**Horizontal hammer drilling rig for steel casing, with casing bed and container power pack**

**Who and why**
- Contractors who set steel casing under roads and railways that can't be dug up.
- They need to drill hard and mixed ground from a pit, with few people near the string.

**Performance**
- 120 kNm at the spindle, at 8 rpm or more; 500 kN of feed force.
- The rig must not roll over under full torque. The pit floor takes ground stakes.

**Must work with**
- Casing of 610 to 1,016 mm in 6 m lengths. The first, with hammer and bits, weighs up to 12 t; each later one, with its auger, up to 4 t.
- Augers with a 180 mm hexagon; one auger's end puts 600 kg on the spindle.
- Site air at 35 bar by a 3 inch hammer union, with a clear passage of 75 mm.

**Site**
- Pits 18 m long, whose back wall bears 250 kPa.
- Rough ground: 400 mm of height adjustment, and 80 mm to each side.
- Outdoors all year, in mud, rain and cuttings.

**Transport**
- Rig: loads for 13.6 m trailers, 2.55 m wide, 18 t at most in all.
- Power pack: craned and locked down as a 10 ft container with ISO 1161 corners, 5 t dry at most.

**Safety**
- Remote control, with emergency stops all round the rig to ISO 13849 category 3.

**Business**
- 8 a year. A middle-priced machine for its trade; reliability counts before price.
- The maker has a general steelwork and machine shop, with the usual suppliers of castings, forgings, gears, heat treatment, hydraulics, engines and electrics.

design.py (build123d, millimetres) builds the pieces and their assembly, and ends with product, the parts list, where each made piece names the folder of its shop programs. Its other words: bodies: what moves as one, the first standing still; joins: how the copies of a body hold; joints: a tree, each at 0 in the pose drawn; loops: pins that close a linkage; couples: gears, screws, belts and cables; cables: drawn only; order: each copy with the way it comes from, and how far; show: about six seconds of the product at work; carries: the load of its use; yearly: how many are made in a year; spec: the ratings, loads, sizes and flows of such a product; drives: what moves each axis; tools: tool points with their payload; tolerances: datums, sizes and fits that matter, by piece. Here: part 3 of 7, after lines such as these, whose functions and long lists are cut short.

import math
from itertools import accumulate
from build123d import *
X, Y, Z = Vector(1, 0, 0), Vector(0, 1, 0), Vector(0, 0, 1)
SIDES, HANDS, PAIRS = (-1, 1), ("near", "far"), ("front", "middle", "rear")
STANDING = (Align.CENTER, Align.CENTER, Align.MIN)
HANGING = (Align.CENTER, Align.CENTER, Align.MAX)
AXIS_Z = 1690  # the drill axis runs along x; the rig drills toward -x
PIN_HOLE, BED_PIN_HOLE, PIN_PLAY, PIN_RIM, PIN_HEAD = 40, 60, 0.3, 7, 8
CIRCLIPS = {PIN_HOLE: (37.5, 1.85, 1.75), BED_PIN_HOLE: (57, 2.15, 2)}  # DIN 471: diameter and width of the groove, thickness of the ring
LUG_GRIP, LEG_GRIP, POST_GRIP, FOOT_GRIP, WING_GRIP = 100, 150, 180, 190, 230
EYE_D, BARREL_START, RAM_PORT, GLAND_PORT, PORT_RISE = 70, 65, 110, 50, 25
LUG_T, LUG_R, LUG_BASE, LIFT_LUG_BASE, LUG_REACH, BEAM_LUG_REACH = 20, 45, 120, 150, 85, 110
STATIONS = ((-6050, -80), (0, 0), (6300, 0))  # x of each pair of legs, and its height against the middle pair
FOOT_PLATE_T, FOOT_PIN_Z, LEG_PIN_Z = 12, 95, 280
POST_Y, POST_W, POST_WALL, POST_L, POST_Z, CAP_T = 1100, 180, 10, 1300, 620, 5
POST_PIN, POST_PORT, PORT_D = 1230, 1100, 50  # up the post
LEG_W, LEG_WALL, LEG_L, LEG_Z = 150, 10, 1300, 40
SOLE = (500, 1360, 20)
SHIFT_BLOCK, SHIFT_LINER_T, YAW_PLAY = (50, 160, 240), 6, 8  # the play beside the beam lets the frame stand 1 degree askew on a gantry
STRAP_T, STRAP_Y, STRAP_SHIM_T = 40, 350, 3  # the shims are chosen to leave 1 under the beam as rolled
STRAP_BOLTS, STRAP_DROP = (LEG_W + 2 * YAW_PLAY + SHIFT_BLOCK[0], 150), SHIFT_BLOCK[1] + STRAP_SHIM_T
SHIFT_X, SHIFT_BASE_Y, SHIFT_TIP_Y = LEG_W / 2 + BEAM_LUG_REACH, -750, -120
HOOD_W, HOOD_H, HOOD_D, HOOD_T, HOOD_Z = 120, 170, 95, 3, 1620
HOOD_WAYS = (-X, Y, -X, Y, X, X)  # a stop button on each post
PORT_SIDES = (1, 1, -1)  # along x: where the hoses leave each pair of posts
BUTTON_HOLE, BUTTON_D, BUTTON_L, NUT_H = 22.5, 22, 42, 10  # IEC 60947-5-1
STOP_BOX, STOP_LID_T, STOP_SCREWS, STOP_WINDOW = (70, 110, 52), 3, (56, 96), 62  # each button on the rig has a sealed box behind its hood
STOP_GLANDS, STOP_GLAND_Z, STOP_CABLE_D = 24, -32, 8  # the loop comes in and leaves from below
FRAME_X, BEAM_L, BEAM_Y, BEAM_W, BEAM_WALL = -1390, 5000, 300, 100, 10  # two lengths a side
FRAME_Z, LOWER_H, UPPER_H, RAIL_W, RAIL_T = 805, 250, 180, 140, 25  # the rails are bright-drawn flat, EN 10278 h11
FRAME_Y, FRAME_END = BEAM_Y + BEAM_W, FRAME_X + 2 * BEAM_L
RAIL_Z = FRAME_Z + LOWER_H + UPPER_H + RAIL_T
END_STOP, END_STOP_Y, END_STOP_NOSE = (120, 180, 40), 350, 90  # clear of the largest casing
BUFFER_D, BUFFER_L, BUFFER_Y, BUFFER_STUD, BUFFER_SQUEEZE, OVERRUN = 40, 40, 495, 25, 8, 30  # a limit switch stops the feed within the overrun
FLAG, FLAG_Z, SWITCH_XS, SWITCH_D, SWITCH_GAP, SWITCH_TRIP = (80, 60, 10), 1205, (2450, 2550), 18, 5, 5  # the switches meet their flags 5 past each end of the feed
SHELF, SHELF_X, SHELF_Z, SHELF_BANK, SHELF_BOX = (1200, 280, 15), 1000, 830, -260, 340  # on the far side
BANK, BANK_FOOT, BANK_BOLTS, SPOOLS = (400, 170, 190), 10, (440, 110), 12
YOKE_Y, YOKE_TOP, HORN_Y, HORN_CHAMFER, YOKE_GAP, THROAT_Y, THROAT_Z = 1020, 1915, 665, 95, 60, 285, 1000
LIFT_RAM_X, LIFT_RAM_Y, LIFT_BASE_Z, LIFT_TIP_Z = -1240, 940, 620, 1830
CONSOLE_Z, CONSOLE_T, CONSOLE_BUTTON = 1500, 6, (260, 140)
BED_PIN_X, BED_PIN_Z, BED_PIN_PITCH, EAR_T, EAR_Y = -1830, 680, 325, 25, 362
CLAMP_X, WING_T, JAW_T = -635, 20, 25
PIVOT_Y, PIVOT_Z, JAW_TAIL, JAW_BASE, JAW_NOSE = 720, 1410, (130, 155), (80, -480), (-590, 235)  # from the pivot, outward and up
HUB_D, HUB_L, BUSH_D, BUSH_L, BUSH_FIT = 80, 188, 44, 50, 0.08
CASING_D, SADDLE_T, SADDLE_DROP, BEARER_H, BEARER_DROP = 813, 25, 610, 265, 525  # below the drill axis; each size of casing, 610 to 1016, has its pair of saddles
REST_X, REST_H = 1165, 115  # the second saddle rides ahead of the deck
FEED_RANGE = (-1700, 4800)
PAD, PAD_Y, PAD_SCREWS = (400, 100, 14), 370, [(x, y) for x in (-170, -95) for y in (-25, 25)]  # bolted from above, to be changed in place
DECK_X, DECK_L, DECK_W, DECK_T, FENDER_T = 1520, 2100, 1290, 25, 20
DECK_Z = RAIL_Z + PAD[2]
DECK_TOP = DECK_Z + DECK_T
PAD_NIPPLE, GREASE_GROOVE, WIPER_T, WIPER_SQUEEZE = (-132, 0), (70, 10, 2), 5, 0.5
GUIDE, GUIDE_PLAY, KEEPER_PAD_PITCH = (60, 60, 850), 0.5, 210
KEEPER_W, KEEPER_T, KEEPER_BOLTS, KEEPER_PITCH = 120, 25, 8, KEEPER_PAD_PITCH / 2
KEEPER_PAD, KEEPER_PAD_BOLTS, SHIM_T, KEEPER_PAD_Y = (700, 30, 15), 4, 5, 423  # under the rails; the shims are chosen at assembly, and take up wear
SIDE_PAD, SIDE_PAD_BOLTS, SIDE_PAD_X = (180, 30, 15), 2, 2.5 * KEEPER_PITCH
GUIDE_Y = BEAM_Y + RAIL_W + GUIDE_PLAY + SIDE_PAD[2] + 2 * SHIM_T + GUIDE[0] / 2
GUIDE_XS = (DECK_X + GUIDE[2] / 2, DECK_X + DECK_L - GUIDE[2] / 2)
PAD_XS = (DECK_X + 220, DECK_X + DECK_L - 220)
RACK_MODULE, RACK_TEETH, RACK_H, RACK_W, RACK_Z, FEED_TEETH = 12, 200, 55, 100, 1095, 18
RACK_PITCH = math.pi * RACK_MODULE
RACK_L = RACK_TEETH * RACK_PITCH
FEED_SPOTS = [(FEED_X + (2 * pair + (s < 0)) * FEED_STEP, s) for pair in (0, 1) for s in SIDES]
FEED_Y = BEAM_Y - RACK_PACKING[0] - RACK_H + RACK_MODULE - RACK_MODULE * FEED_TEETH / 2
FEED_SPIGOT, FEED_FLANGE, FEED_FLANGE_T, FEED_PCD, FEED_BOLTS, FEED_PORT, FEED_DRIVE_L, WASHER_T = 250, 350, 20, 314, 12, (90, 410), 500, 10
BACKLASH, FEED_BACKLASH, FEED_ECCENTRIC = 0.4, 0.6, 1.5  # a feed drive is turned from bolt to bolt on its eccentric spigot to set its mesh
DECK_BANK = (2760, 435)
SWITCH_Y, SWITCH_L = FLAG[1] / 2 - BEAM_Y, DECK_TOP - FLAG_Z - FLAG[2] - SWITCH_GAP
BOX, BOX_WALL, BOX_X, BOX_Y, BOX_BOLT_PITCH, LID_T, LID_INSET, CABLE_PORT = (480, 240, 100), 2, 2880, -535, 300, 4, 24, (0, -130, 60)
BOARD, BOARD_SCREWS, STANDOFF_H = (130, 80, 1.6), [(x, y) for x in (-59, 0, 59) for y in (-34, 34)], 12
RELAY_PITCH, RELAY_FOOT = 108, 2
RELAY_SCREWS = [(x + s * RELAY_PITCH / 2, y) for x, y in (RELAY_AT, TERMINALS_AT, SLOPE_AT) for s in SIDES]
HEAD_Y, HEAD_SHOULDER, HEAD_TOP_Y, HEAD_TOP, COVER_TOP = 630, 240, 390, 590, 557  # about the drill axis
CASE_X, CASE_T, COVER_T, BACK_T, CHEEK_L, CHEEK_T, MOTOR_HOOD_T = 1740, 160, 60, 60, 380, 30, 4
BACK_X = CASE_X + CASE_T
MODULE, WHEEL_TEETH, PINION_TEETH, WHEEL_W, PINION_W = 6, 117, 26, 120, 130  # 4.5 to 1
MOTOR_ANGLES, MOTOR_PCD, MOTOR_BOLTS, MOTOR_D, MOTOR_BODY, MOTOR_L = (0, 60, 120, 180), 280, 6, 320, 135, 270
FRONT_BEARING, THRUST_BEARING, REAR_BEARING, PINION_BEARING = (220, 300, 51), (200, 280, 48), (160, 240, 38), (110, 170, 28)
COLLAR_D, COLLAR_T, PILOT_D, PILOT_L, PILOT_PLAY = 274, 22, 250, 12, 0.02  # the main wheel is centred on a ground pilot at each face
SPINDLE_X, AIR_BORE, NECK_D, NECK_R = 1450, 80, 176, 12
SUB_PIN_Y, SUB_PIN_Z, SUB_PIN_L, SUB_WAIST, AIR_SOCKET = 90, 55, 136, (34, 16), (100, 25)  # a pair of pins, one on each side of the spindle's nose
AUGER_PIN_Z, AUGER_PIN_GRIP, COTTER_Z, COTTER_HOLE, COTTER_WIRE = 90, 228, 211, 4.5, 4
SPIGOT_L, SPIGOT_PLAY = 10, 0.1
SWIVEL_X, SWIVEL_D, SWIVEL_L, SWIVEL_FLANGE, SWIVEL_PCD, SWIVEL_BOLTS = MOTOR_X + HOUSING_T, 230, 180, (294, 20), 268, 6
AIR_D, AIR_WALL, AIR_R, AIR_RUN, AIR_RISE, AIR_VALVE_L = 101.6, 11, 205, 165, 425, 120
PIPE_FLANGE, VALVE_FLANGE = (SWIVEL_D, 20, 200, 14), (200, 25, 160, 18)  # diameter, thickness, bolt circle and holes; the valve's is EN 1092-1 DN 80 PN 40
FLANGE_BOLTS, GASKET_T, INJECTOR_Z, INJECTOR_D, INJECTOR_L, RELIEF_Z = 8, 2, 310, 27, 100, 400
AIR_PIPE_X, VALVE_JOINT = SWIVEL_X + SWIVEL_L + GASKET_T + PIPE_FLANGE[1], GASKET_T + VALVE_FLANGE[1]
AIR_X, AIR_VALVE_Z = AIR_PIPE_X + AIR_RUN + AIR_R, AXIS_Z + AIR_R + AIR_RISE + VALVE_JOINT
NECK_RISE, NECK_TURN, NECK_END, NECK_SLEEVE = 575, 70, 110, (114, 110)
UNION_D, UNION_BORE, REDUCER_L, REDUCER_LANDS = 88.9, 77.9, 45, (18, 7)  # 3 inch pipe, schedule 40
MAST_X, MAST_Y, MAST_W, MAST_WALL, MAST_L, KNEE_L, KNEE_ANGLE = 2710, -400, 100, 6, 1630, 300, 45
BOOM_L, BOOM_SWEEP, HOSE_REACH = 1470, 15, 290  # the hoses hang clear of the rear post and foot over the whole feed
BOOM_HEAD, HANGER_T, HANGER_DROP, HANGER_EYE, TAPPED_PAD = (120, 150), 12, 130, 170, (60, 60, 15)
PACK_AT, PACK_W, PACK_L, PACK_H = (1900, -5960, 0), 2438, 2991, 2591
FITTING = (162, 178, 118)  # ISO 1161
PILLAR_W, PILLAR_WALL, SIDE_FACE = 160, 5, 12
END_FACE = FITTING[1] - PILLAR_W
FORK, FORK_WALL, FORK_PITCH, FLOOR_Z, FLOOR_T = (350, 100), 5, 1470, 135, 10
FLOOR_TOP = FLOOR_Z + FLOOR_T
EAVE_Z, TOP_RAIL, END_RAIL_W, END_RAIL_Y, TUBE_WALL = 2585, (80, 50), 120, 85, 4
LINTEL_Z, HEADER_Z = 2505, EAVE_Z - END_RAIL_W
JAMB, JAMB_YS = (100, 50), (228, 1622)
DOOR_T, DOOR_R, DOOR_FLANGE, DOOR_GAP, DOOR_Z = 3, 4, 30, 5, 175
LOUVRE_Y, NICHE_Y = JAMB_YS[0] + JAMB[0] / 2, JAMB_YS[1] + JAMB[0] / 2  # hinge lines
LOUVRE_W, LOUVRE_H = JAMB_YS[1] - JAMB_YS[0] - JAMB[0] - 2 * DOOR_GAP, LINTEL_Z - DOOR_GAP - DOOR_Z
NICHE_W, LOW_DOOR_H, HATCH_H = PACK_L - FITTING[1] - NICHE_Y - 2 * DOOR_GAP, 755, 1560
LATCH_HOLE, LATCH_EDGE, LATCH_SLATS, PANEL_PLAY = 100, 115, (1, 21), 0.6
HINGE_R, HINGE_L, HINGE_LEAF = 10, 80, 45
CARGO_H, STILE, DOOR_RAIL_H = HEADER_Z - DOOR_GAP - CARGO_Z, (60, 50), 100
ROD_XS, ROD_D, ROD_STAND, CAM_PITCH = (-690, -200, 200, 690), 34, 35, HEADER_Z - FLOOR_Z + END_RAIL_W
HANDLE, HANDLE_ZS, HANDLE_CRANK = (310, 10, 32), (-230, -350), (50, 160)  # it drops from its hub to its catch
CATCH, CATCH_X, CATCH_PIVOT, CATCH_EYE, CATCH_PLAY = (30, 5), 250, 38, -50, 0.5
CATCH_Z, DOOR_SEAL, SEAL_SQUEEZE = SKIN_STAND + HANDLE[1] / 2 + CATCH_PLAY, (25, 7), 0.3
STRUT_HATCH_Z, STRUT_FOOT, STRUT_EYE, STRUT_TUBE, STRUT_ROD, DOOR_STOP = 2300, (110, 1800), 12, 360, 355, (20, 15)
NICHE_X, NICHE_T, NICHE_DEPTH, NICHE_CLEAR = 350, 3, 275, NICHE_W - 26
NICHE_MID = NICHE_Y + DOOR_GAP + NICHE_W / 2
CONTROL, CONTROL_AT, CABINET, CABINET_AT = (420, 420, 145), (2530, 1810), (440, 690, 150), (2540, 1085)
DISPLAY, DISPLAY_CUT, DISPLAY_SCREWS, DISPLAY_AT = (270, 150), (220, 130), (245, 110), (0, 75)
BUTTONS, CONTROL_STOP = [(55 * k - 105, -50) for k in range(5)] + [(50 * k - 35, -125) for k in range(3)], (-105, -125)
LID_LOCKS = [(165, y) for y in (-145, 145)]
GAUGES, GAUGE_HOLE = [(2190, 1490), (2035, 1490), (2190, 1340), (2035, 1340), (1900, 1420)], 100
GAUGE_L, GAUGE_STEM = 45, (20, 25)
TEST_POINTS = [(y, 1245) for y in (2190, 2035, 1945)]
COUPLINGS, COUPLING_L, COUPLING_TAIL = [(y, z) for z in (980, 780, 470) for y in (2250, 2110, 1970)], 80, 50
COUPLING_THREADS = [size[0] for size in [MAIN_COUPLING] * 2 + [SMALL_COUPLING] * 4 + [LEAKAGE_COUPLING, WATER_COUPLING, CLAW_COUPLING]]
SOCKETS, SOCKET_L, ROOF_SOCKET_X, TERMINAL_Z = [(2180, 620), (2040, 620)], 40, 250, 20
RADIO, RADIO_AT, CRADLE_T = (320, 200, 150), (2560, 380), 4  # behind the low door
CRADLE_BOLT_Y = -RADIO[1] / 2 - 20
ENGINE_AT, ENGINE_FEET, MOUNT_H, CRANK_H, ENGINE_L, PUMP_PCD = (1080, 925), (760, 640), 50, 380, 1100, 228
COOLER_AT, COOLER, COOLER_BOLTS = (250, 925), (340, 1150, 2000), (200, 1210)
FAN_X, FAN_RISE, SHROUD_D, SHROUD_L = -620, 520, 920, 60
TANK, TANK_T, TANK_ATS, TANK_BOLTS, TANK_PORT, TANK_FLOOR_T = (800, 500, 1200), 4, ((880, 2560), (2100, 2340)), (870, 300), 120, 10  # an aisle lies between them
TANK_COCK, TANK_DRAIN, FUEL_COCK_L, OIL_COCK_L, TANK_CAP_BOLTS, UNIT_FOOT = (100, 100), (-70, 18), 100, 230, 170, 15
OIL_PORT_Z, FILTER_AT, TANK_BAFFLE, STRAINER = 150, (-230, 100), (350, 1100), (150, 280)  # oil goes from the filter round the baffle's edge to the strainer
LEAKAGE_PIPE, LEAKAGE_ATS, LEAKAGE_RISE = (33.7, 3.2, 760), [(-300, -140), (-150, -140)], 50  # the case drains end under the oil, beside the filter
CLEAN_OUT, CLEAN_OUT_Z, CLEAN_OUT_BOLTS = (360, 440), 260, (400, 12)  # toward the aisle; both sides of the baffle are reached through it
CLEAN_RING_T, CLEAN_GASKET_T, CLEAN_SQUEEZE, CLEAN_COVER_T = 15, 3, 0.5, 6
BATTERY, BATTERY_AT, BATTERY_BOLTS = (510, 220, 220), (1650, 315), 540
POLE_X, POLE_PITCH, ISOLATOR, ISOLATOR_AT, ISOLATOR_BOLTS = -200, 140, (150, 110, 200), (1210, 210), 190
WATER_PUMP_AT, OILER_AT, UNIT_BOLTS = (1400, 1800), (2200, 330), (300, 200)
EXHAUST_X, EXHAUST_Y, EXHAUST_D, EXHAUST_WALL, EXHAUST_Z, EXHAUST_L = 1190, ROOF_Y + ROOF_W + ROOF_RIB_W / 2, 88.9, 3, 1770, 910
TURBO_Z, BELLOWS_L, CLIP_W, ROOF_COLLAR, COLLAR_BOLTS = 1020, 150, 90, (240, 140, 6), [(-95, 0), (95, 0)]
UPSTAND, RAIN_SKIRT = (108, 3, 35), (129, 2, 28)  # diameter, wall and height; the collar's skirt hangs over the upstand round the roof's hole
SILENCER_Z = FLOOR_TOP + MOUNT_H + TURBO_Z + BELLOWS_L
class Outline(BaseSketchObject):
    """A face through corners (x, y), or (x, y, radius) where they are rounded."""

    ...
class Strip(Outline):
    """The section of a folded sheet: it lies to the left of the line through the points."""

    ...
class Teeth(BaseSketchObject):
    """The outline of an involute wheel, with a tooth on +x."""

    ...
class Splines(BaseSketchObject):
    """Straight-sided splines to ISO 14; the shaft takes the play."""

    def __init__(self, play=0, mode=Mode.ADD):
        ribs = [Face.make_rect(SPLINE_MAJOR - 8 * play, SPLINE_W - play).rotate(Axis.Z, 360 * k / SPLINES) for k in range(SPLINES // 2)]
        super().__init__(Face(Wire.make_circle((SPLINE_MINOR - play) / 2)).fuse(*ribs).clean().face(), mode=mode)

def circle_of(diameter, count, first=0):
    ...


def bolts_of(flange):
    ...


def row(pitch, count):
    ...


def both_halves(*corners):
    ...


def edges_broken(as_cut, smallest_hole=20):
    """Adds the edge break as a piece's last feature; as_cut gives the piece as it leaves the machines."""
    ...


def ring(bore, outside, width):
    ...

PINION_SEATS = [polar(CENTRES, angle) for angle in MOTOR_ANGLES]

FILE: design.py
@edges_broken
def make_niche_panel():
    with BuildPart() as piece:
        with BuildSketch():
            Strip([(-NICHE_DEPTH, NICHE_CLEAR / 2), (0, NICHE_CLEAR / 2), (0, -NICHE_CLEAR / 2), (-NICHE_DEPTH, -NICHE_CLEAR / 2)], NICHE_T, DOOR_R)
        extrude(amount=LINTEL_Z - FLOOR_TOP)
        with BuildSketch(Plane.YZ), Locations((-NICHE_MID, -FLOOR_TOP)):
            with Locations(*GAUGES):
                Circle(GAUGE_HOLE / 2)
            for spot, thread in zip(COUPLINGS, COUPLING_THREADS):
                with Locations(spot):
                    Circle(thread / 2 + 0.25)
            with Locations(*SOCKETS, *TEST_POINTS):
                Circle(BUTTON_HOLE / 2)
            with Locations(CONTROL_AT, CABINET_AT):
                with GridLocations(BOX_BOLT_PITCH, 0, 2, 1):
                    Circle(12 / 2)
                with Locations(CABLE_PORT[:2]):
                    Circle(CABLE_PORT[2] / 2 + 5)
            with Locations(RADIO_AT), Locations((0, CRADLE_BOLT_Y)), GridLocations(BOX_BOLT_PITCH, 0, 2, 1):
                Circle(12 / 2)
        extrude(amount=NICHE_T, mode=Mode.SUBTRACT)
    return piece.part


def make_tank_back():
    x, y = TANK[0] / 2, TANK[1] / 2
    with BuildPart() as piece:
        with BuildSketch():
            Strip([(TANK_T - x, -y), (x, -y), (x, y)], TANK_T, 6)
        extrude(amount=TANK[2])
    return piece.part


def tank_front(port_z):
    with BuildPart() as piece:
        add(make_tank_back())
        with BuildSketch(Plane.YZ.offset(TANK[0] / 2)):
            with Locations((0, port_z)):
                Circle(TANK_COCK[0] / 2)
            with Locations(TANK_DRAIN):
                Circle(20 / 2)
        extrude(amount=-TANK_T, mode=Mode.SUBTRACT)
    return piece.part


def make_tank_front():
    return tank_front(TANK_COCK[1])


def make_oil_tank_front():
    with BuildPart() as piece:
        add(tank_front(OIL_PORT_Z))
        with BuildSketch(Plane.XZ.offset(TANK[1] / 2)), Locations((0, CLEAN_OUT_Z)):
            Circle(CLEAN_OUT[0] / 2 - 5)  # leaves a ledge for the ring's inner weld
        extrude(amount=-TANK_T, mode=Mode.SUBTRACT)
    return piece.part


def make_tank_baffle():
    width, height = TANK_BAFFLE
    with BuildPart() as piece:
        with BuildSketch():
            Outline((30, 0), (width, 0), (width, height, 30), (0, height), (0, 30))  # the cut corner lets both sides drain
        extrude(amount=TANK_T)
    return piece.part


def clean_out_disc(thickness, hole, bore=0):
    with BuildPart() as piece:
        Cylinder(CLEAN_OUT[1] / 2, thickness, align=STANDING)
        if bore:
            Hole(bore / 2)
        with Locations(*circle_of(*CLEAN_OUT_BOLTS)):
            Hole(hole / 2)
    return piece.part


def make_cleaning_ring():
    return clean_out_disc(CLEAN_RING_T, 10, CLEAN_OUT[0])


def make_cleaning_gasket():
    return clean_out_disc(CLEAN_GASKET_T, 11, CLEAN_OUT[0])


def make_cleaning_cover():
    return clean_out_disc(CLEAN_COVER_T, 11)


def make_tank_floor():
    with BuildPart() as piece:
        with BuildSketch():
            RectangleRounded(TANK_BOLTS[0] + 50, TANK[1] + 20, 15)
            with GridLocations(*TANK_BOLTS, 2, 2):
                Circle(12 / 2, mode=Mode.SUBTRACT)
        extrude(amount=TANK_FLOOR_T)
    return piece.part


def tank_lid(port):
    with BuildPart() as piece:
        with BuildSketch():
            RectangleRounded(TANK[0] + 20, TANK[1] + 20, 15)
        extrude(amount=TANK_FLOOR_T)
        with Locations(port):
            Hole(TANK_PORT / 2)
            with GridLocations(TANK_CAP_BOLTS, 0, 2, 1):
                Hole(10 / 2)
    return piece.part


def make_tank_lid():
    return tank_lid((0, 0))


def make_oil_tank_lid():
    with BuildPart() as piece:
        add(tank_lid(FILTER_AT))
        with Locations(*LEAKAGE_ATS):
            Hole(LEAKAGE_PIPE[0] / 2 + 0.1)
    return piece.part


def round_tube(d, wall, length):
    return ring(d - 2 * wall, d, length)


def make_leakage_pipe():
    return round_tube(*LEAKAGE_PIPE)


def make_exhaust_pipe():
    return round_tube(EXHAUST_D, EXHAUST_WALL, EXHAUST_L)


def make_exhaust_upstand():
    return round_tube(*UPSTAND)


def make_rain_skirt():
    return round_tube(*RAIN_SKIRT)


def make_exhaust_collar():
    """Pipe and silencer hang from the roof by it. It is welded tight round the pipe, and sheds the rain that runs down it."""
    with BuildPart() as piece:
        with BuildSketch():
            RectangleRounded(*ROOF_COLLAR[:2], 30)
            Circle(EXHAUST_D / 2 + 0.1, mode=Mode.SUBTRACT)
            with Locations(*COLLAR_BOLTS):
                Circle(12 / 2, mode=Mode.SUBTRACT)
        extrude(amount=ROOF_COLLAR[2])
    return piece.part


def make_control_board():
    with BuildPart() as piece:
        with BuildSketch():
            Rectangle(*BOARD[:2])
            with Locations(*BOARD_SCREWS):
                Circle(3.2 / 2, mode=Mode.SUBTRACT)
        extrude(amount=BOARD[2])
    return piece.part


# Bought parts, to their catalogue sizes

HEX_HEADS = {10: (16, 6.4), 12: (18, 7.5), 16: (24, 10), 20: (30, 12.5), 24: (36, 15)}


def hex_bolt(d, length):
    flats, head = HEX_HEADS[d]
    with BuildPart() as piece:
        with BuildSketch():
            RegularPolygon(flats / 2, 6, major_radius=False)
        extrude(amount=head)
        Cylinder(d / 2, length, align=HANGING)
    return piece.part


def hex_nut(d, flats):
    with BuildPart() as piece:
        with BuildSketch():
            RegularPolygon(flats / 2, 6, major_radius=False)
            Circle(d / 2, mode=Mode.SUBTRACT)
        extrude(amount=-NUT_H)
    return piece.part


def pipe_clip(d, width):
    with BuildPart() as piece:
        Cylinder(d / 2 + 3, width)
        with Locations((0, -d / 2 - 8)):  # its screw
            Box(30, 20, width)
        Hole(d / 2)
    return piece.part


def cap_screw(d, length):
    head, key = {3: (5.5, 2.5), 5: (8.5, 4), 6: (10, 5), 12: (18, 10), 16: (24, 14)}[d]
    with BuildPart() as piece:
        add(rounds([(d, length), (head, d)], -length))
        with BuildSketch(Plane.XY.offset(d)):
            RegularPolygon(key / 2, 6, major_radius=False)
        extrude(amount=-d / 2, mode=Mode.SUBTRACT)
    return piece.part


def rounds(steps, start=0):
    """Cylinders (diameter, length), one on another."""
    with BuildPart() as piece:
        for d, length in steps:
            with Locations((0, 0, start)):
                Cylinder(d / 2, length, align=STANDING)
            start += length
    return piece.part


def shaft_seal(shaft, bore, width):
    return ring(shaft, bore + 0.4, width)  # its rubber case is oversize, to DIN 3760


def circlip(shaft):
    """Lies at the far side of a groove that begins at z = 0."""
    groove_d, groove_w, thickness = CIRCLIPS[shaft]
    with BuildPart() as piece:
        with Locations((0, 0, groove_w - thickness)):
            add(ring(groove_d, 1.2 * shaft, thickness))
        with Locations((groove_d / 2, 0)):
            Box(20, 4, 6, mode=Mode.SUBTRACT)
    return piece.part


def make_spring_cotter():
    """Its straight leg goes through the pin, and the other springs over it."""
    radius, leg = (PIN_HOLE + COTTER_WIRE) / 2, 38
    with BuildPart() as piece:
        with BuildLine():
            seat = CenterArc((0, 0), radius, -25, 50)
            JernArc(seat @ 0, -(seat % 0), 15, 50)
            waist = JernArc(seat @ 1, seat % 1, 15, -25)
            width = (waist @ 1).X
            Line((width, (waist @ 1).Y), (width, leg))
            CenterArc((width / 2, leg), width / 2, 0, 180)
            Line((0, leg), (0, -leg))
        with BuildSketch(Plane.XZ.offset(leg)):
            Circle(COTTER_WIRE / 2)
        sweep()
    return piece.part


def make_grease_nipple():
    with BuildPart() as piece:
        with BuildSketch():
            RegularPolygon(11 / 2, 6, major_radius=False)
        extrude(amount=3)
        add(rounds([(10, 5.5), (5, 7), (6.5, 3.5)], -5.5))
    return piece.part


def ram_barrel(bore, rod, barrel, stem, eyes, inside_post=False):
    """The eye's pin lies along x; the block at the head holds the check valves."""
    outside, block = bore + 15, bore / 2 + PORT_RISE - 22
    with BuildPart() as piece:
        Cylinder(EYE_D / 2, eyes[0], rotation=(0, 90, 0))
        add(rounds([(50, BARREL_START), (outside, barrel - BARREL_START)]))
        with Locations(*([(block, 0, POST_PIN - POST_PORT)] if inside_post else [(0, block, z) for z in (RAM_PORT, barrel - GLAND_PORT)])):
            Box(44, 44, 60)
        Cylinder(PIN_HOLE / 2, eyes[0], rotation=(0, 90, 0), mode=Mode.SUBTRACT)
        with Locations((0, 0, barrel)):
            Hole(rod / 2 + 0.05, barrel - BARREL_START - 15)
    return piece.part


def ram_rod(bore, rod, barrel, stem, eyes):
    with BuildPart() as piece:
        Cylinder(EYE_D / 2, eyes[1], rotation=(0, 90, 0))
        Cylinder(rod / 2, stem, align=STANDING)
        Cylinder(PIN_HOLE / 2, eyes[1], rotation=(0, 90, 0), mode=Mode.SUBTRACT)
    return piece.part


def race(*corners):
    with BuildPart() as piece:
        with BuildSketch(Plane.XZ):
            Outline(*[(d / 2, z) for d, z in corners])
        revolve(axis=Axis.Z)
    return piece.part


def raceway(d, width, taper=0, rib=0):
    """Where a bearing's rings meet; the rollers are drawn with the outer one."""
    return [*([(d + 2 * rib, 0), (d + 2 * rib, rib)] if rib else []), (d - taper, rib), (d + taper, width)]


def inner_ring(bore, outside, width, taper=0, rib=0):
    return race((bore, width), (bore, 0), *raceway((bore + outside) / 2, width, taper, rib))


def outer_ring(bore, outside, width, taper=0, rib=0):
    return race((outside, width), (outside, 0), *raceway((bore + outside) / 2 + 0.06, width, taper, 1.02 * rib))


def make_thrust_bearing_shaft_ring():
    bore, outside, width = THRUST_BEARING
    return race((bore, 0), (outside - 12, 0), (outside - 12, 18), (bore + 16, width - 6), (bore, width - 6))


def make_thrust_bearing_housing_ring():
    bore, outside, width = THRUST_BEARING
    return race((outside - 12, 18.04), (outside, 18.04), (outside, width), (bore + 16, width), (bore + 16, width - 5.96))

def make_rack():
    slope, gap = math.tan(math.radians(20)), RACK_PITCH / 4 + FEED_BACKLASH / 2
    with BuildPart() as piece:
        with BuildSketch():
            Rectangle(RACK_L, RACK_H, align=Align.MIN)
            with Locations(*[(k * RACK_PITCH, RACK_H - RACK_MODULE) for k in range(RACK_TEETH + 1)]):
                Outline(*both_halves(*[(gap + slope * h * RACK_MODULE, h * RACK_MODULE) for h in (-1.25, 1)]), mode=Mode.SUBTRACT)
        extrude(amount=RACK_W)
    return piece.part


def make_feed_pinion():
    with BuildPart() as piece:
        with BuildSketch():
            Teeth(RACK_MODULE, FEED_TEETH, FEED_BACKLASH)
            Splines(mode=Mode.SUBTRACT)
        extrude(amount=RACK_W)
    return piece.part


def make_feed_drive():
    with BuildPart() as piece:
        with Locations((FEED_ECCENTRIC, 0)):
            add(rounds([(FEED_SPIGOT - 0.4, 70), (FEED_FLANGE, FEED_FLANGE_T)], -70))
            with Locations(*circle_of(FEED_PCD, FEED_BOLTS, 15)):
                Hole(17.5 / 2)
        add(rounds([(276, 130), (245, 80), (255, 20), (190, 85), (150, 130), (60, 35)], FEED_FLANGE_T))
        with Locations((0, 0, FEED_PORT[1])):  # motor ports
            Box(90, 2 * FEED_PORT[0], 60)
        add(rounds([(100.1, 170)], -70), mode=Mode.SUBTRACT)
    return piece.part


def make_feed_drive_shaft():
    shoulder = RACK_Z + RACK_W - DECK_TOP
    with BuildPart() as piece:
        add(rounds([(100, 99.9 - shoulder)], shoulder))
        with BuildSketch(Plane.XY.offset(shoulder)):
            Splines(0.1)
        extrude(amount=1 - RACK_W)
        add(rounds([(20, 40)], shoulder - RACK_W), mode=Mode.SUBTRACT)
    return piece.part


def make_rotation_motor():
    spigot = BACK_T - PINION_BEARING[2]
    with BuildPart() as piece:
        add(rounds([(PINION_BEARING[1] - SPIGOT_PLAY, spigot), (MOTOR_D, MOTOR_BODY), (235, 70), (180, MOTOR_L - MOTOR_BODY - 70)], -spigot))
        with Locations(*circle_of(MOTOR_PCD, MOTOR_BOLTS, 30)):
            Hole(17.5 / 2)
        add(rounds([(150, 3), (90.1, 79.8), (200.2, 70.2)], -spigot), mode=Mode.SUBTRACT)
    return piece.part


def make_rotation_motor_shaft():
    with BuildPart() as piece:
        add(rounds([(90, 78.9), (200, 70)], -28))  # with its cylinder block
        with BuildSketch(Plane.XY.offset(-28)):
            Splines(0.1)
        extrude(amount=-120)
    return piece.part


def make_lifting_eye():
    with BuildPart() as piece:
        add(rounds([(24, 36), (50, 18)], -36))
        with Locations((0, 0, 50)):
            Torus(35, 10, rotation=(0, 90, 0))
    return piece.part


def make_air_valve():
    with BuildPart() as piece:
        add(rounds([VALVE_FLANGE[:2], (140, AIR_VALVE_L - 2 * VALVE_FLANGE[1]), VALVE_FLANGE[:2]]))
        with Locations((0, -135, AIR_VALVE_L / 2)):  # oil opens the actuator, and the springs in its two cans shut it
            Box(40, 140, 60)
            Box(90, 70, 60)
            Cylinder(28, 250, rotation=(0, 90, 0))
        Hole(AIR_BORE / 2)
        with Locations(*bolts_of(VALVE_FLANGE)):
            Hole(16 / 2)
    return piece.part


def make_safety_valve():
    """Its spring stands upright, and it blows off downward."""
    with BuildPart() as piece:
        add(rounds([(INJECTOR_D - 0.1, 80)], -AIR_WALL))
        with Locations(Plane((0, 0, 85), z_dir=Y)):
            add(rounds([(34, 40), (50, 70), (36, 80)], -70))
    return piece.part


def make_hose_union():
    with BuildPart() as piece:
        add(rounds([(UNION_D, 20), (136, 40)]))
        Hole(UNION_BORE / 2)
    return piece.part


def unit_base(bolts, thickness=UNIT_FOOT):
    """The bolting plate under a bought unit."""
    with BuildPart() as piece:
        Box(bolts[0] + 36, bolts[1] + 36, thickness, align=STANDING)
        with GridLocations(*bolts, 2, 2 if bolts[1] else 1):
            Hole(12 / 2)
    return piece.part


def make_valve_bank():
    with BuildPart() as piece:
        add(unit_base(BANK_BOLTS, BANK_FOOT))
        Box(BANK[0], BANK[1], BANK[2] - 60, align=STANDING)
        with Locations((0, 0, BANK[2] - 60)), GridLocations(BANK[0] / SPOOLS, 0, SPOOLS, 1):  # one CAN actuator a spool
            Box(28, 90, 60, align=STANDING)
    return piece.part


def enclosure(length, width, depth):
    """Open toward +z, with pillars for the lid, the board and the units beside it."""
    with BuildPart() as piece:
        Box(length, width, depth, align=STANDING)
        with BuildSketch(Plane.XY.offset(BOX_WALL)):
            Rectangle(length - 2 * BOX_WALL, width - 2 * BOX_WALL)
            with GridLocations(length - LID_INSET, width - LID_INSET, 2, 2):
                Rectangle(LID_INSET, LID_INSET, mode=Mode.SUBTRACT)
        extrude(amount=depth, mode=Mode.SUBTRACT)
        with Locations((0, 0, depth)), GridLocations(length - LID_INSET, width - LID_INSET, 2, 2):
            Hole(6 / 2, 20)
        with Locations((0, 0, STANDOFF_H)), Locations(*BOARD_SCREWS, *RELAY_SCREWS):
            Cylinder(3.5, STANDOFF_H - BOX_WALL, align=HANGING)
            Hole(3 / 2, 9)
    return piece.part


def enclosure_lid(length, width):
    with BuildPart() as piece:
        Box(length, width, LID_T, align=STANDING)
        with GridLocations(length - LID_INSET, width - LID_INSET, 2, 2):
            Hole(6.6 / 2)
    return piece.part


def box_unit(size):
    """A relay, terminal strip or sensor on its mounting foot."""
    with BuildPart() as piece:
        Box(RELAY_PITCH + 10, size[1], RELAY_FOOT, align=STANDING)
        with GridLocations(RELAY_PITCH, 0, 2, 1):
            Hole(3.4 / 2)
        Box(*size, align=STANDING)
    return piece.part


def make_electric_box():
    with BuildPart() as piece:
        add(enclosure(*BOX))
        with Locations(Plane((0, BOX[1] / 2, BOX[2] / 2), x_dir=X, z_dir=Y)), GridLocations(BOX_BOLT_PITCH, 0, 2, 1):
            Cylinder(12, 24, align=HANGING)
            Hole(10 / 2, 20)
        with Locations(Plane((BOX[0] / 2, 0, BOX[2] / 2), z_dir=X)):  # cable gland
            Cylinder(CABLE_PORT[2] / 2 + 8, 20)
            Cylinder(CABLE_PORT[2] / 2, 20, mode=Mode.SUBTRACT)
    return piece.part


def wall_fixings(shell):
    with BuildPart() as piece:
        add(shell)
        with GridLocations(BOX_BOLT_PITCH, 0, 2, 1):
            Cylinder(12, 30, align=STANDING)
            Cylinder(10 / 2, 26, align=STANDING, mode=Mode.SUBTRACT)
        with Locations(CABLE_PORT[:2]):  # its gland reaches through the niche panel
            Cylinder(CABLE_PORT[2] / 2 + 4, 10, align=HANGING)
            Cylinder(CABLE_PORT[2] / 2 - 2, 20, mode=Mode.SUBTRACT)
    return piece.part


def make_control_box():
    return wall_fixings(enclosure(*CONTROL))


def make_control_lid():
    with BuildPart() as piece:
        add(enclosure_lid(*CONTROL[:2]))
        with Locations(*BUTTONS, CONTROL_STOP):
            Hole(BUTTON_HOLE / 2)
        with Locations(DISPLAY_AT):
            Box(*DISPLAY_CUT, 2 * LID_T, mode=Mode.SUBTRACT)
            with GridLocations(*DISPLAY_SCREWS, 2, 2):
                Hole(6.6 / 2)
        with Locations((0, 0, LID_T)), Locations(*LID_LOCKS):  # quarter-turn locks, without their cams
            Cylinder(14, 5, align=STANDING)
            Box(3, 16, 5, align=STANDING, mode=Mode.SUBTRACT)
    return piece.part


def make_display():
    with BuildPart() as piece:
        with BuildSketch():
            RectangleRounded(*DISPLAY, 20)
        extrude(amount=18)
        Box(DISPLAY_CUT[0] - 1, DISPLAY_CUT[1] - 1, BUTTON_L, align=HANGING)
        with GridLocations(*DISPLAY_SCREWS, 2, 2):
            Cylinder(6 / 2, 15, align=STANDING, mode=Mode.SUBTRACT)
        with Locations((-20, 0, 18)):
            Box(170, 105, 4, mode=Mode.SUBTRACT)
    return piece.part


def make_power_cabinet():
    width, height, depth = CABINET
    with BuildPart() as piece:
        Box(*CABINET, align=STANDING)
        with Locations((0, 0, BOX_WALL)):
            Box(width - 2 * BOX_WALL, height - 2 * BOX_WALL, depth - 20, align=STANDING, mode=Mode.SUBTRACT)
        with Locations((0, 0, depth)):
            Box(width - 40, height - 40, 20, mode=Mode.SUBTRACT)
            with Locations((50, 0)), GridLocations(0, 420, 1, 2), GridLocations(36, 80, 7, 2):  # vents
                Box(14, 64, 60, mode=Mode.SUBTRACT)
        with Locations(CABLE_PORT[:2]):  # main switch and fuse block on two feet
            with GridLocations(110, 0, 2, 1):
                Box(10, 70, TERMINAL_Z, align=STANDING)
            with Locations((0, 0, TERMINAL_Z)):
                Box(120, 70, 60, align=STANDING)
    return wall_fixings(piece.part)


def make_console_cradle():
    width, height, depth = RADIO
    with BuildPart() as piece:
        Box(width + 2 * CRADLE_T + 1, height + 2 * CRADLE_T, depth + 2 * CRADLE_T + 1, align=STANDING)
        with Locations((0, CRADLE_T, CRADLE_T)):
            Box(width + 1, height + 2 * CRADLE_T, depth + 1, align=STANDING, mode=Mode.SUBTRACT)
        with Locations((0, height / 2, CRADLE_T)):
            Box(2 * width, height, 2 * depth, align=STANDING, mode=Mode.SUBTRACT)
        with Locations((0, CRADLE_BOLT_Y)):
            Box(width + 8, 36, 30, align=STANDING)
            with GridLocations(BOX_BOLT_PITCH, 0, 2, 1):
                Cylinder(10 / 2, 26, align=STANDING, mode=Mode.SUBTRACT)
    return piece.part


def make_radio_console():
    """Stands on z = 0, with its levers and stop button between two guards."""
    width, height, depth = RADIO
    with BuildPart() as piece:
        with BuildSketch():
            RectangleRounded(width, depth, 25)
        extrude(amount=height)
        with Locations((0, 0, height - 70)):
            Box(width - 50, depth, 70, align=STANDING, mode=Mode.SUBTRACT)
            with Locations((0, 30)), GridLocations(40, 0, 6, 1):
                add(rounds([(8, 35), (20, 25)]))
            with Locations((0, -35)):
                add(rounds([(22, 20), (40, 15)]))
    return piece.part


def make_stop_button():
    with BuildPart() as piece:
        add(rounds([(BUTTON_D, BUTTON_L), (60, 3), (28, 15), (44, 16)], -BUTTON_L))
        fillet(piece.edges().sort_by(Axis.Z)[-1], 10)
    return piece.part


def make_stop_box():
    """Hangs behind its lid, whose face is z = 0."""
    width, height, depth = STOP_BOX
    with BuildPart() as piece:
        with Locations((0, 0, -STOP_LID_T)):
            Box(*STOP_BOX, align=HANGING)
            with GridLocations(*STOP_SCREWS, 2, 2):
                Hole(5 / 2, 14)
        with BuildSketch(Plane.XY.offset(-STOP_LID_T)):
            Rectangle(width - 2 * STOP_LID_T, height - 2 * STOP_LID_T)
            with GridLocations(*STOP_SCREWS, 2, 2):
                Rectangle(12, 12, mode=Mode.SUBTRACT)
        extrude(amount=STOP_LID_T - depth, mode=Mode.SUBTRACT)
        with Locations(Plane((0, -height / 2, STOP_GLAND_Z), x_dir=X, z_dir=-Y)), GridLocations(STOP_GLANDS, 0, 2, 1):
            Cylinder(10, 20, align=STANDING)
            Cylinder(STOP_CABLE_D / 2, 40, mode=Mode.SUBTRACT)
    return piece.part


def make_stop_box_lid():
    with BuildPart() as piece:
        Box(*STOP_BOX[:2], STOP_LID_T, align=HANGING)
        Hole(BUTTON_HOLE / 2)
        with GridLocations(*STOP_SCREWS, 2, 2):
            Hole(5.5 / 2)
    return piece.part


def coupling(thread, sleeve, nipple, socket=True):
    """A bulkhead half, socket or plug, drawn with the hose's half on it."""
    halves = [(sleeve, COUPLING_L - 35), (nipple, 20)]
    return rounds([(thread, COUPLING_TAIL), (thread + 18, 15), *(halves if socket else halves[::-1])], -COUPLING_TAIL)


def make_gauge():
    with BuildPart() as piece:
        add(rounds([GAUGE_STEM, (GAUGE_HOLE - PANEL_PLAY, GAUGE_L), (125, 15)], -GAUGE_L - GAUGE_STEM[1]))
        with Locations((0, 0, 15)):
            Hole(52, 6)
    return piece.part


def make_work_light():
    """Shines toward +x."""
    with BuildPart() as piece:
        with BuildSketch(Plane.YZ), Locations((0, 100)):
            RectangleRounded(130, 110, 25)
        extrude(amount=30, both=True)
        add(rounds([(10, 12), (40, 10), (22, 40)], -12))
    return piece.part


def corner_fitting(hand):
    """Open on its three outer faces: +y, +z, and hand on x."""
    with BuildPart() as piece:
        Box(*FITTING)
        Box(FITTING[0] - 40, FITTING[1] - 40, FITTING[2] - 40, mode=Mode.SUBTRACT)
        for plane, way in ((Plane.XZ, -1), (Plane.YZ, hand)):
            with BuildSketch(plane):
                SlotOverall(76, 51, rotation=90)
            extrude(amount=way * FITTING[1], mode=Mode.SUBTRACT)
        with BuildSketch():
            SlotOverall(124, 63.5, rotation=90)
        extrude(amount=FITTING[2], mode=Mode.SUBTRACT)
    return piece.part


def hinge_leaf(way, stand):
    """Lies on y = -stand, toward way on x."""
    with BuildPart() as piece:
        with BuildSketch():
            Circle(HINGE_R - 1)
            Outline(*[(way * x, y) for x, y in ((DOOR_GAP / 2, 0), (DOOR_GAP / 2, -stand), (HINGE_LEAF, -stand), (HINGE_LEAF, 5 - stand), (stand, 5 - stand), (HINGE_R / 2, 0))][::way])
        extrude(amount=HINGE_L / 2, both=True)
    return piece.part


def make_hinge_frame_leaf(stand=HINGE_R):
    with BuildPart() as piece:
        add(hinge_leaf(-1, stand))
        Cylinder(HINGE_R + 1, HINGE_L / 2 + 0.2, mode=Mode.SUBTRACT)
        Cylinder(4.9, HINGE_L)
    return piece.part


def make_hinge_door_leaf(stand=HINGE_R):
    with BuildPart() as piece:
        add(hinge_leaf(1, stand))
        with Locations((0, 0, -HINGE_L / 2), (0, 0, HINGE_L / 2)):
            Cylinder(HINGE_R + 1, HINGE_L / 2, mode=Mode.SUBTRACT)
        Hole(4.95)
    return piece.part


def make_latch_dish():
    with BuildPart() as piece:
        add(rounds([(30, 22), (LATCH_HOLE - PANEL_PLAY, 28), (135, 4)], -JAMB[1]))
        with Locations((0, 0, 4)):
            CounterBoreHole(6.05, 45, 28)
    return piece.part


def make_latch_handle():
    with BuildPart() as piece:
        Box(16, 80, 23.9, align=HANGING)
        Cylinder(6, JAMB[1] + NUT_H + 2, align=HANGING)
    return piece.part


def panel_cup(hole, sheet, depth, thread):
    """Screws on behind a latch or a gauge, and draws it against the sheet."""
    with BuildPart() as piece:
        add(rounds([(hole + 10, depth - sheet)], -depth))
        add(rounds([(thread, NUT_H), (hole + 4, depth)], -depth), mode=Mode.SUBTRACT)
    return piece.part


def make_latch_pawl():
    with BuildPart() as piece:
        add(hex_nut(12, 24))
        with Locations((-15, 0)):
            Box(LATCH_EDGE + 15, 30, 5, align=(Align.MIN, Align.CENTER, Align.MAX))
        Hole(12 / 2)
    return piece.part


def make_locking_bar():
    with BuildPart() as piece:
        Cylinder(ROD_D / 2, CAM_PITCH + 50)
        with Locations(*[(-19, 0, z) for z in row(CAM_PITCH, 2)]):  # cams
            Box(38, 18, 40)
        with Locations(*[(0, 0, z) for z in row(CARGO_H - 2 * DOOR_RAIL_H - 10.4, 2)]):  # collars
            Cylinder(23, 10)
        with Locations((0, 0, HANDLE_ZS[0])):  # hub
            Cylinder(26, 50)
        with BuildSketch(Plane.XZ), Locations((0, -HANDLE[2] / 2)):  # handle
            Strip([(0, HANDLE_ZS[0]), *zip(HANDLE_CRANK, HANDLE_ZS), (HANDLE[0], HANDLE_ZS[1])], HANDLE[2], 10)
        extrude(amount=HANDLE[1] / 2, both=True)
    return piece.part


def make_handle_retainer():
    """Stands on the door's skin: the handle lies between the catch's rivet and an eye for the padlock."""
    width, thickness = CATCH
    with BuildPart() as piece:
        Box(60, 130, thickness, align=STANDING)
        with Locations((0, CATCH_PIVOT)):
            add(rounds([(24, CATCH_Z - 0.1), (11.8, thickness + 0.2), (20, 3)]))
        with BuildSketch(Plane.YZ):
            Strip([(CATCH_EYE - width / 2, CATCH_Z - thickness - 1), (-HANDLE[2] / 2 - 8, CATCH_Z - thickness - 1), (-HANDLE[2] / 2 - 8, 0)], thickness, 2)
        extrude(amount=width / 2, both=True)
        with Locations((0, CATCH_EYE, CATCH_Z)):
            Hole(12 / 2, 2 * thickness)
    return piece.part


def make_handle_catch():
    """Falls over the handle by its own weight."""
    width, thickness = CATCH
    with BuildPart() as piece:
        with BuildSketch(), Locations((0, (CATCH_EYE - CATCH_PIVOT) / 2)):
            SlotCenterToCenter(CATCH_PIVOT - CATCH_EYE, width, rotation=90)
            with GridLocations(0, CATCH_PIVOT - CATCH_EYE, 1, 2):
                Circle(12 / 2, mode=Mode.SUBTRACT)
        extrude(amount=thickness)
    return piece.part


def make_bar_bracket():
    with BuildPart() as piece:
        with BuildSketch():
            Outline(*both_halves((55, -ROD_STAND), (55, 5 - ROD_STAND), (24, 5 - ROD_STAND), (24, 24, 20)))
            Circle(ROD_D / 2 + 0.15, mode=Mode.SUBTRACT)
        extrude(amount=DOOR_RAIL_H / 2, both=True)
    return piece.part


def make_cam_keeper():
    back = END_FACE - ROD_STAND - END_RAIL_Y + END_RAIL_W / 2
    with BuildPart() as piece:
        with BuildSketch():
            Outline((-80, back), (-42, back), (-42, 9.1), (-24, 9.1), (-24, 22), (-60, 22, 10))
        extrude(amount=25, both=True)
    return piece.part


def strut_end(steps):
    with BuildPart() as piece:
        add(rounds(steps))
        Cylinder(12, STRUT_EYE - 0.4, rotation=(0, 90, 0))
        Cylinder(6.05, STRUT_EYE, rotation=(0, 90, 0), mode=Mode.SUBTRACT)
    return piece.part


def make_gas_spring_tube():
    with BuildPart() as piece:
        add(strut_end([(10, 70), (28, STRUT_TUBE - 70)]))
        add(rounds([(20.1, STRUT_OPEN - STRUT_ROD - 70), (14.1, 100)], 80), mode=Mode.SUBTRACT)
    return piece.part


def make_gas_spring_rod():
    return strut_end([(10, 110), (14, STRUT_ROD - 120), (20, 10)])


def make_engine():
    """Six cylinders in line, the fan toward -x; z = 0 under its feet."""
    with BuildPart() as piece:
        with BuildSketch(Plane.YZ.offset(-450)):  # sump, block, head and rocker cover
            Outline(*both_halves((130, 20, 30), (150, 230), (220, 260), (220, 480), (170, 560), (170, 860), (130, 870), (120, 970, 40)))
        extrude(amount=880)
        with Locations(Plane((0, 0, CRANK_H), x_dir=Y, z_dir=X)):
            add(rounds([(520, 120)], ENGINE_L / 2 - 120))  # flywheel housing with its coupling
            add(rounds([(260, 60)], -510))
            with Locations((0, FAN_RISE, FAN_X)):
                add(rounds([(160, 200)], -30))
                with PolarLocations(250, 7):
                    Box(380, 130, 8, rotation=(25, 0, 0))
                with Locations((0, 0, 46)):  # the fan's guard stands on its bearing; one wire in four is drawn
                    with Locations((0, 0, -20)):  # its rim closes up to the shroud
                        add(ring(SHROUD_D, SHROUD_D + 8, 20))
                    for d in range(SHROUD_D, 160, -80):
                        add(ring(d, d + 8, 4))
                    with PolarLocations(0, 3, angular_range=180):
                        Box(SHROUD_D + 4, 10, 10, align=STANDING)
            with Locations((280, 180)):  # alternator
                add(rounds([(170, 220)], -440))
                with Locations((-70, 0, -330)):
                    Box(120, 40, 120)
            with Locations((260, -20)):  # starter
                add(rounds([(120, 280)], 150))
            with Locations((200, 400)):  # exhaust manifold
                add(rounds([(100, 760)], -380))
        with Locations((EXHAUST_X - ENGINE_AT[0], EXHAUST_Y - ENGINE_AT[1])):  # turbocharger
            add(rounds([(190, 170), (EXHAUST_D, 70)], TURBO_Z - 240))
        with GridLocations(ENGINE_FEET[0], 0, 2, 1):
            Box(80, ENGINE_FEET[1] + 70, UNIT_FOOT, align=STANDING)
            Box(20, 440, 270, align=STANDING)
        with Locations((0, 0, UNIT_FOOT)), GridLocations(*ENGINE_FEET, 2, 2):
            Hole(12 / 2, UNIT_FOOT)
        with Locations(Plane((ENGINE_L / 2, 0, CRANK_H), x_dir=Y, z_dir=X)):  # SAE D pump pad
            Hole(152.4 / 2, 80)
            with Locations(*circle_of(PUMP_PCD, 4, 45)):
                Hole(20 / 2, 40)
    return piece.part


def make_engine_mount():
    with BuildPart() as piece:
        add(rounds([(10, FLOOR_T), (100, MOUNT_H)], -FLOOR_T))
        with Locations((0, 0, MOUNT_H)):
            Hole(10 / 2, 16)
    return piece.part


def make_silencer():
    height = EXHAUST_Z - SILENCER_Z
    with BuildPart() as piece:
        Cylinder(EXHAUST_D / 2, height, align=STANDING)
        with Locations((-100, 0, height / 2)):
            Cylinder(150, 850, rotation=(0, 90, 0))
        Hole(EXHAUST_D / 2 - EXHAUST_WALL)
    return piece.part


def make_exhaust_bellows():
    with BuildPart() as piece:
        Cylinder(EXHAUST_D / 2, BELLOWS_L)
        Cylinder(EXHAUST_D / 2 + 12, BELLOWS_L - CLIP_W - 4)
        Hole(EXHAUST_D / 2 - EXHAUST_WALL)
    return piece.part


def make_rain_cap():
    with BuildPart() as piece:
        add(ring(EXHAUST_D, EXHAUST_D + 10, 40))
        with Locations((0, -60, 35)):
            Box(20, 28, 70)
        with Locations((0, -20, 72)):
            Box(120, 200, 4, rotation=(15, 0, 0))
    return piece.part


def make_hydraulic_pump():
    with BuildPart() as piece:
        add(rounds([(44, 63), (152.3, 12), (270, 30), (185, 90)], -75))
        with Locations((0, 0, 120)):
            Box(120, 260, 240, align=STANDING)
            add(rounds([(185, 260), (160, 200)]))
        with Locations((0, 0, 420)):
            Box(110, 210, 130, align=STANDING)
        with Locations(*circle_of(PUMP_PCD, 4, 45)):
            Hole(22 / 2)
    return piece.part


def make_cooler():
    with BuildPart() as piece:
        add(unit_base(COOLER_BOLTS))
        Box(*COOLER, align=STANDING)
        with Locations((-COOLER[0] / 2, 0, 1200)), GridLocations(0, 360, 1, 3):  # cores for water, charge air and oil
            Box(40, 330, 1400, mode=Mode.SUBTRACT)
        with Locations((COOLER[0] / 4, 0, 1180)):  # a plenum leads the fan's air to the whole of the cores
            Box(COOLER[0] / 2 - 6, COOLER[1] - 60, 1480, mode=Mode.SUBTRACT)
        with Locations(Plane((COOLER[0] / 2, 0, MOUNT_H + CRANK_H + FAN_RISE), z_dir=X)):  # the fan runs inside this shroud
            Cylinder(SHROUD_D / 2 + 4, SHROUD_L, align=STANDING)
            Cylinder(SHROUD_D / 2, 2 * SHROUD_L, mode=Mode.SUBTRACT)
    return piece.part


def tank_fitting(steps, start):
    with BuildPart() as piece:
        add(rounds(steps, start))
        with GridLocations(TANK_CAP_BOLTS, 0, 2, 1):
            Hole(12 / 2)
    return piece.part


def make_return_filter():
    return tank_fitting([(TANK_PORT - 2, 450), (200, UNIT_FOOT), (135, 110)], -450)


def make_fuel_filler():
    return tank_fitting([(TANK_PORT - 2, 120), (200, UNIT_FOOT), (80, 50), (110, 30)], -120)


def make_oil_cock():
    with BuildPart() as piece:
        add(rounds([(114.3, 60), (165, OIL_COCK_L - 120), (114.3, 60)]))
        with Locations((100, 85, OIL_COCK_L / 2)):
            Box(250, 12, 30)
        Hole(TANK_COCK[0] / 2)
    return piece.part


def make_suction_strainer():
    d, length = STRAINER
    with BuildPart() as piece:
        add(rounds([(120, 40), (d, length - 40)]))
        add(rounds([(TANK_COCK[0], 45), (d - 6, length - 50)]), mode=Mode.SUBTRACT)
        with Locations((0, 0, length / 2 + 20)), PolarLocations(d / 2, 8):  # the mesh over its windows is left out
            Box(20, 44, length - 80, mode=Mode.SUBTRACT)
    return piece.part


def make_fuel_cock():
    with BuildPart() as piece:
        add(rounds([(120, 8), (32, FUEL_COCK_L - 38), (12, 30)]))
        with Locations((30, 19, 40)):
            Box(90, 8, 16)
        Hole(8 / 2)
    return piece.part


def make_drain_cock():
    with BuildPart() as piece:
        add(rounds([(27, 25), (32, 45), (24, 15)]))
        with Locations((0, 19, 70)):
            Box(16, 8, 70)
        Hole(20 / 2, 70)
    return piece.part


def make_battery():
    with BuildPart() as piece:
        add(unit_base((BATTERY_BOLTS, 0)))
        Box(*BATTERY, align=STANDING)
        with Locations((POLE_X, 0, BATTERY[2])), GridLocations(0, POLE_PITCH, 1, 2):
            Cylinder(9, 20, align=STANDING)
    return piece.part


def make_battery_isolator():
    with BuildPart() as piece:
        add(unit_base((ISOLATOR_BOLTS, 0)))
        Box(*ISOLATOR, align=STANDING)
        with Locations(Plane((0, -ISOLATOR[1] / 2, 130), x_dir=X, z_dir=-Y)):  # handle
            Cylinder(30, 15, align=STANDING)
            Box(16, 80, 40, align=STANDING)
    return piece.part


def make_water_pump():
    with BuildPart() as piece:
        add(unit_base(UNIT_BOLTS))
        Box(240, 160, 190, align=STANDING)
        with Locations(Plane((0, 0, 110), x_dir=X, z_dir=Y)), GridLocations(70, 0, 3, 1):
            add(rounds([(60, 160)]))
        with Locations(Plane((0, 0, 110), z_dir=X)):  # its hydraulic motor
            add(rounds([(120, 290)]))
    return piece.part


def make_hammer_oiler():
    with BuildPart() as piece:
        add(unit_base(UNIT_BOLTS))
        add(rounds([(300, 650), (110, 120)]))
    return piece.part


# Places


def at(x, y, z, up=Z, right=None):
    """The piece's z lies along up and its x along right; a piece on its side keeps its y upright."""
    return Location(Plane((x, y, z), x_dir=right or (X if abs(up.Z) > 0.99 else Z.cross(up)), z_dir=up))


def on(place, z, spots=((0, 0),), turn=0):
    return [place * Pos(x, y, z) * Rot(turn, 0, 0) for x, y in spots]


def centred(places, length):
    return [place * Pos(0, 0, -length / 2) for place in places]


def either_side(places, grip, thickness):
    return [place * Pos(0, 0, z) for place in places for z in (-grip / 2, grip / 2 - thickness)]


def aimed(starts, ends):
    """From each pin toward another, with x along the first pin."""
    return [at(*a.position, (b.position - a.position).normalized(), a.z_axis.direction) for a, b in zip(starts, ends)]


def swung(hinge, degrees):
    return hinge * Rot(0, 0, degrees) * hinge.inverse()


def placed(piece, places):
    return [place * piece for place in places]


LEGS = [(x, s, rise) for x, rise in STATIONS for s in SIDES]
SOLES = [(x, FRAME_Z + rise - SOLE[2]) for x, rise in STATIONS]
FOOT_PINS = [at(x, s * POST_Y, FOOT_PIN_Z, -s * Y) for x, s, _ in LEGS]
ROD_PINS = [at(x, s * POST_Y, LEG_PIN_Z, -s * Y) for x, s, _ in LEGS]
POSTS = [at(x, s * POST_Y, POST_Z + rise, Z, PORT_SIDES[k // 2] * X) for k, (x, s, rise) in enumerate(LEGS)]
TOP_PINS = [post * at(0, 0, POST_PIN, X) for post in POSTS]
HOODS = [at(x, s * POST_Y, HOOD_Z + rise, way) * Pos(0, 0, POST_W / 2) for (x, s, rise), way in zip(LEGS, HOOD_WAYS)]
LEG_FACES = (X, Y, -X, -Y)
CROSS_BEAMS = [at(x, 0, z - SHIFT_LINER_T - LEG_W / 2, -Y) for x, z in SOLES]
SHIFT_GUIDES = [at(x, s * STRAP_Y, z) for x, z in SOLES for s in SIDES]
SHIFT_BLOCKS = [guide * at(x, 0, -SHIFT_BLOCK[1], -Z) for guide in SHIFT_GUIDES for x in row(STRAP_BOLTS[0], 2)]
SHIFT_BASES = [at(x + SHIFT_X, SHIFT_BASE_Y, z - LUG_REACH) for x, z in SOLES]
SHIFT_TIPS = [at(x + SHIFT_X, SHIFT_TIP_Y, z - LUG_REACH, -X, -Z) for x, z in SOLES]
LIFT_BASES = [at(LIFT_RAM_X, s * LIFT_RAM_Y, LIFT_BASE_Z, -Y) for s in SIDES]
LIFT_TIPS = [at(LIFT_RAM_X, s * LIFT_RAM_Y, LIFT_TIP_Z, -s * Y, X) for s in SIDES]
EARS = [at(BED_PIN_X, s * EAR_Y, BED_PIN_Z, -Y) for s in SIDES]
WEB_YS = [middle + y for middle, pitch in ((EAR_Y, POST_GRIP - EAR_T), (LIFT_RAM_Y, LUG_GRIP - LUG_T)) for y in row(pitch, 2)]
BED_PINS = [at(BED_PIN_X, s * EAR_Y, BED_PIN_Z + z, -s * Y) for s in SIDES for z in (0, BED_PIN_PITCH)]
PIVOTS = [at(CLAMP_X, s * PIVOT_Y, PIVOT_Z, s * X) for s in SIDES]
JAW_BASES, JAW_TAILS = ([pivot * Pos(*spot) for pivot in PIVOTS] for spot in (JAW_BASE, JAW_TAIL))
PINS = {LUG_GRIP: [place * Rot(180, 0, 0) for place in SHIFT_BASES] + SHIFT_TIPS + LIFT_BASES + LIFT_TIPS, LEG_GRIP: ROD_PINS + JAW_TAILS,
        POST_GRIP: TOP_PINS, FOOT_GRIP: FOOT_PINS, WING_GRIP: PIVOTS + JAW_BASES}
BEAMS = [(FRAME_X + k * BEAM_L, s) for s in SIDES for k in (0, 1)]
FEED_ENDS = [(x + way * (BUFFER_L + OVERRUN), way, s) for x, way in ((DECK_X + FEED_RANGE[0], -1), (DECK_X + DECK_L + FEED_RANGE[1], 1)) for s in SIDES]
BUFFERS = [at(x, s * BUFFER_Y, RAIL_Z + END_STOP[2] / 2, -way * X) for x, way, s in FEED_ENDS]
SWITCHES = [at(x, SWITCH_Y, DECK_TOP) for x in SWITCH_XS]
CONSOLE = at(FRAME_X, 10 - YOKE_Y, CONSOLE_Z, -Y)
SHELF_TOP = at(SHELF_X, FRAME_Y + SHELF[1] / 2, SHELF_Z + SHELF[2])
BANKS = [SHELF_TOP * Pos(SHELF_BANK, 0), at(*DECK_BANK, DECK_TOP)]
BOXES = [SHELF_TOP * at(SHELF_BOX, -BOX[2] / 2, BOX[1] / 2, Y, X), at(BOX_X, BOX_Y, DECK_Z - BOX[1] / 2, -Y)]
GUIDES = [at(x, s * GUIDE_Y, DECK_Z - GUIDE[1] - KEEPER_T, Z, s * X) for x in GUIDE_XS for s in SIDES]
GUIDE_FACES = [at(x + SIDE_PAD_X, PAD_Y, DECK_Z - GUIDE[1] / 2, s * Y) * Pos(0, 0, GUIDE_Y - GUIDE[0] / 2 - PAD_Y) for x in GUIDE_XS for s in SIDES]
KEEPER_FACES = [guide * at(0, KEEPER_PAD_Y - GUIDE_Y, KEEPER_T, -Z) for guide in GUIDES]
PADS = [at(x, s * PAD_Y, RAIL_Z, -Z) for x in PAD_XS for s in SIDES]
WIPERS = [at(x + way * PAD[0] / 2, s * PAD_Y, DECK_Z, way * X) for x, way in zip(PAD_XS, SIDES) for s in SIDES]
FEEDS = [at(x, s * FEED_Y, DECK_TOP, Z, s * Y) for x, s in FEED_SPOTS]
HEAD = at(0, 0, AXIS_Z, X)  # its z is the product's x
SADDLES = [HEAD * Pos(0, 0, x) for x in (CLAMP_X - SADDLE_T / 2, REST_X)]
PINIONS = [HEAD * Pos(*seat) * Rot(0, 0, angle * (1 + WHEEL_TEETH / PINION_TEETH) + 180 / PINION_TEETH) for seat, angle in zip(PINION_SEATS, MOTOR_ANGLES)]
COVER_X, PINION_X = CASE_X - COVER_T, CASE_X + CASE_T / 2
PINION_BEARINGS = on(HEAD, BACK_X, PINION_SEATS) + on(HEAD, CASE_X, PINION_SEATS, 180)

THRUST_X = PINION_X + WHEEL_W / 2 + COLLAR_T
SUB_PINS, AUGER_PINS = ([at(SPINDLE_X + x, 0, AXIS_Z + s * SUB_PIN_Y, Y, s * Z) for s in SIDES] for x in (SUB_PIN_Z, -AUGER_PIN_Z))
COTTERS = [place * Pos(0, 0, COTTER_Z - AUGER_PIN_GRIP / 2) for place in AUGER_PINS]
NIPPLES = [*(pad * at(*PAD_NIPPLE, -PAD[2] - DECK_T, -Z) for pad in PADS), *(face * Pos(0, 0, KEEPER_T) for face in KEEPER_FACES), *(pivot * at(-HUB_D / 2, 0, 0, -X) for pivot in PIVOTS)]
AIR_VALVE = at(AIR_X, 0, AIR_VALVE_Z)
SWIVEL_END, VALVE_ENDS = HEAD * Pos(0, 0, SWIVEL_X + SWIVEL_L), [AIR_VALVE * Rot(180, 0, 0), AIR_VALVE * Pos(0, 0, AIR_VALVE_L)]
INJECTOR, GOOSENECK = at(AIR_X + AIR_D / 2, 0, AXIS_Z + INJECTOR_Z, X), AIR_VALVE * at(0, 0, AIR_VALVE_L + VALVE_JOINT, Z, Y)
NECK_TIP = GOOSENECK * Pos(AIR_R, 0, NECK_RISE) * Rot(0, NECK_TURN, 0) * Pos(-AIR_R, 0, NECK_END)
HOSE_COLLAR = NECK_TIP * Pos(0, 0, 15 - NECK_END)
STAY = at(AIR_X, 0, AXIS_Z + HEAD_TOP, Z, -Y)
BOOM_WAY = Y.rotate(Axis.Z, -BOOM_SWEEP)
MAST = at(MAST_X, MAST_Y, DECK_TOP, Z, -BOOM_WAY)
KNEE = MAST * Pos(0, 0, MAST_L) * Rot(0, -KNEE_ANGLE, 0)
BOOM = at(*(KNEE * Pos(0, 0, KNEE_L)).position, BOOM_WAY)
HANGERS = [BOOM * Pos(0, -MAST_W / 2 - HANGER_DROP, BOOM_L - 60), MAST * at(0, MAST_W / 2 + HANGER_DROP, MAST_L - 60, -X, -Z)]

PACK = Pos(*PACK_AT)
PACK_MID = PACK * Pos(PACK_W / 2, PACK_L / 2)
CORNERS = [(a * b * c, PACK_MID * at(a * (PACK_W - FITTING[0]) / 2, b * (PACK_L - FITTING[1]) / 2, (PACK_H + c * (PACK_H - FITTING[2])) / 2, c * Z, b * c * X))
           for c in SIDES for a in SIDES for b in SIDES]  # the hand and the place of each fitting
LOUVRE_AXIS, LOW_DOOR_AXIS = (PACK * at(SIDE_FACE - HINGE_R, y + DOOR_GAP / 2, DOOR_Z + h / 2, Z, Y) for y, h in ((LOUVRE_Y, LOUVRE_H), (NICHE_Y, LOW_DOOR_H)))
HATCH_AXIS = PACK * at(SIDE_FACE - HINGE_R, NICHE_MID, LINTEL_Z - DOOR_GAP / 2, Y, -Z)
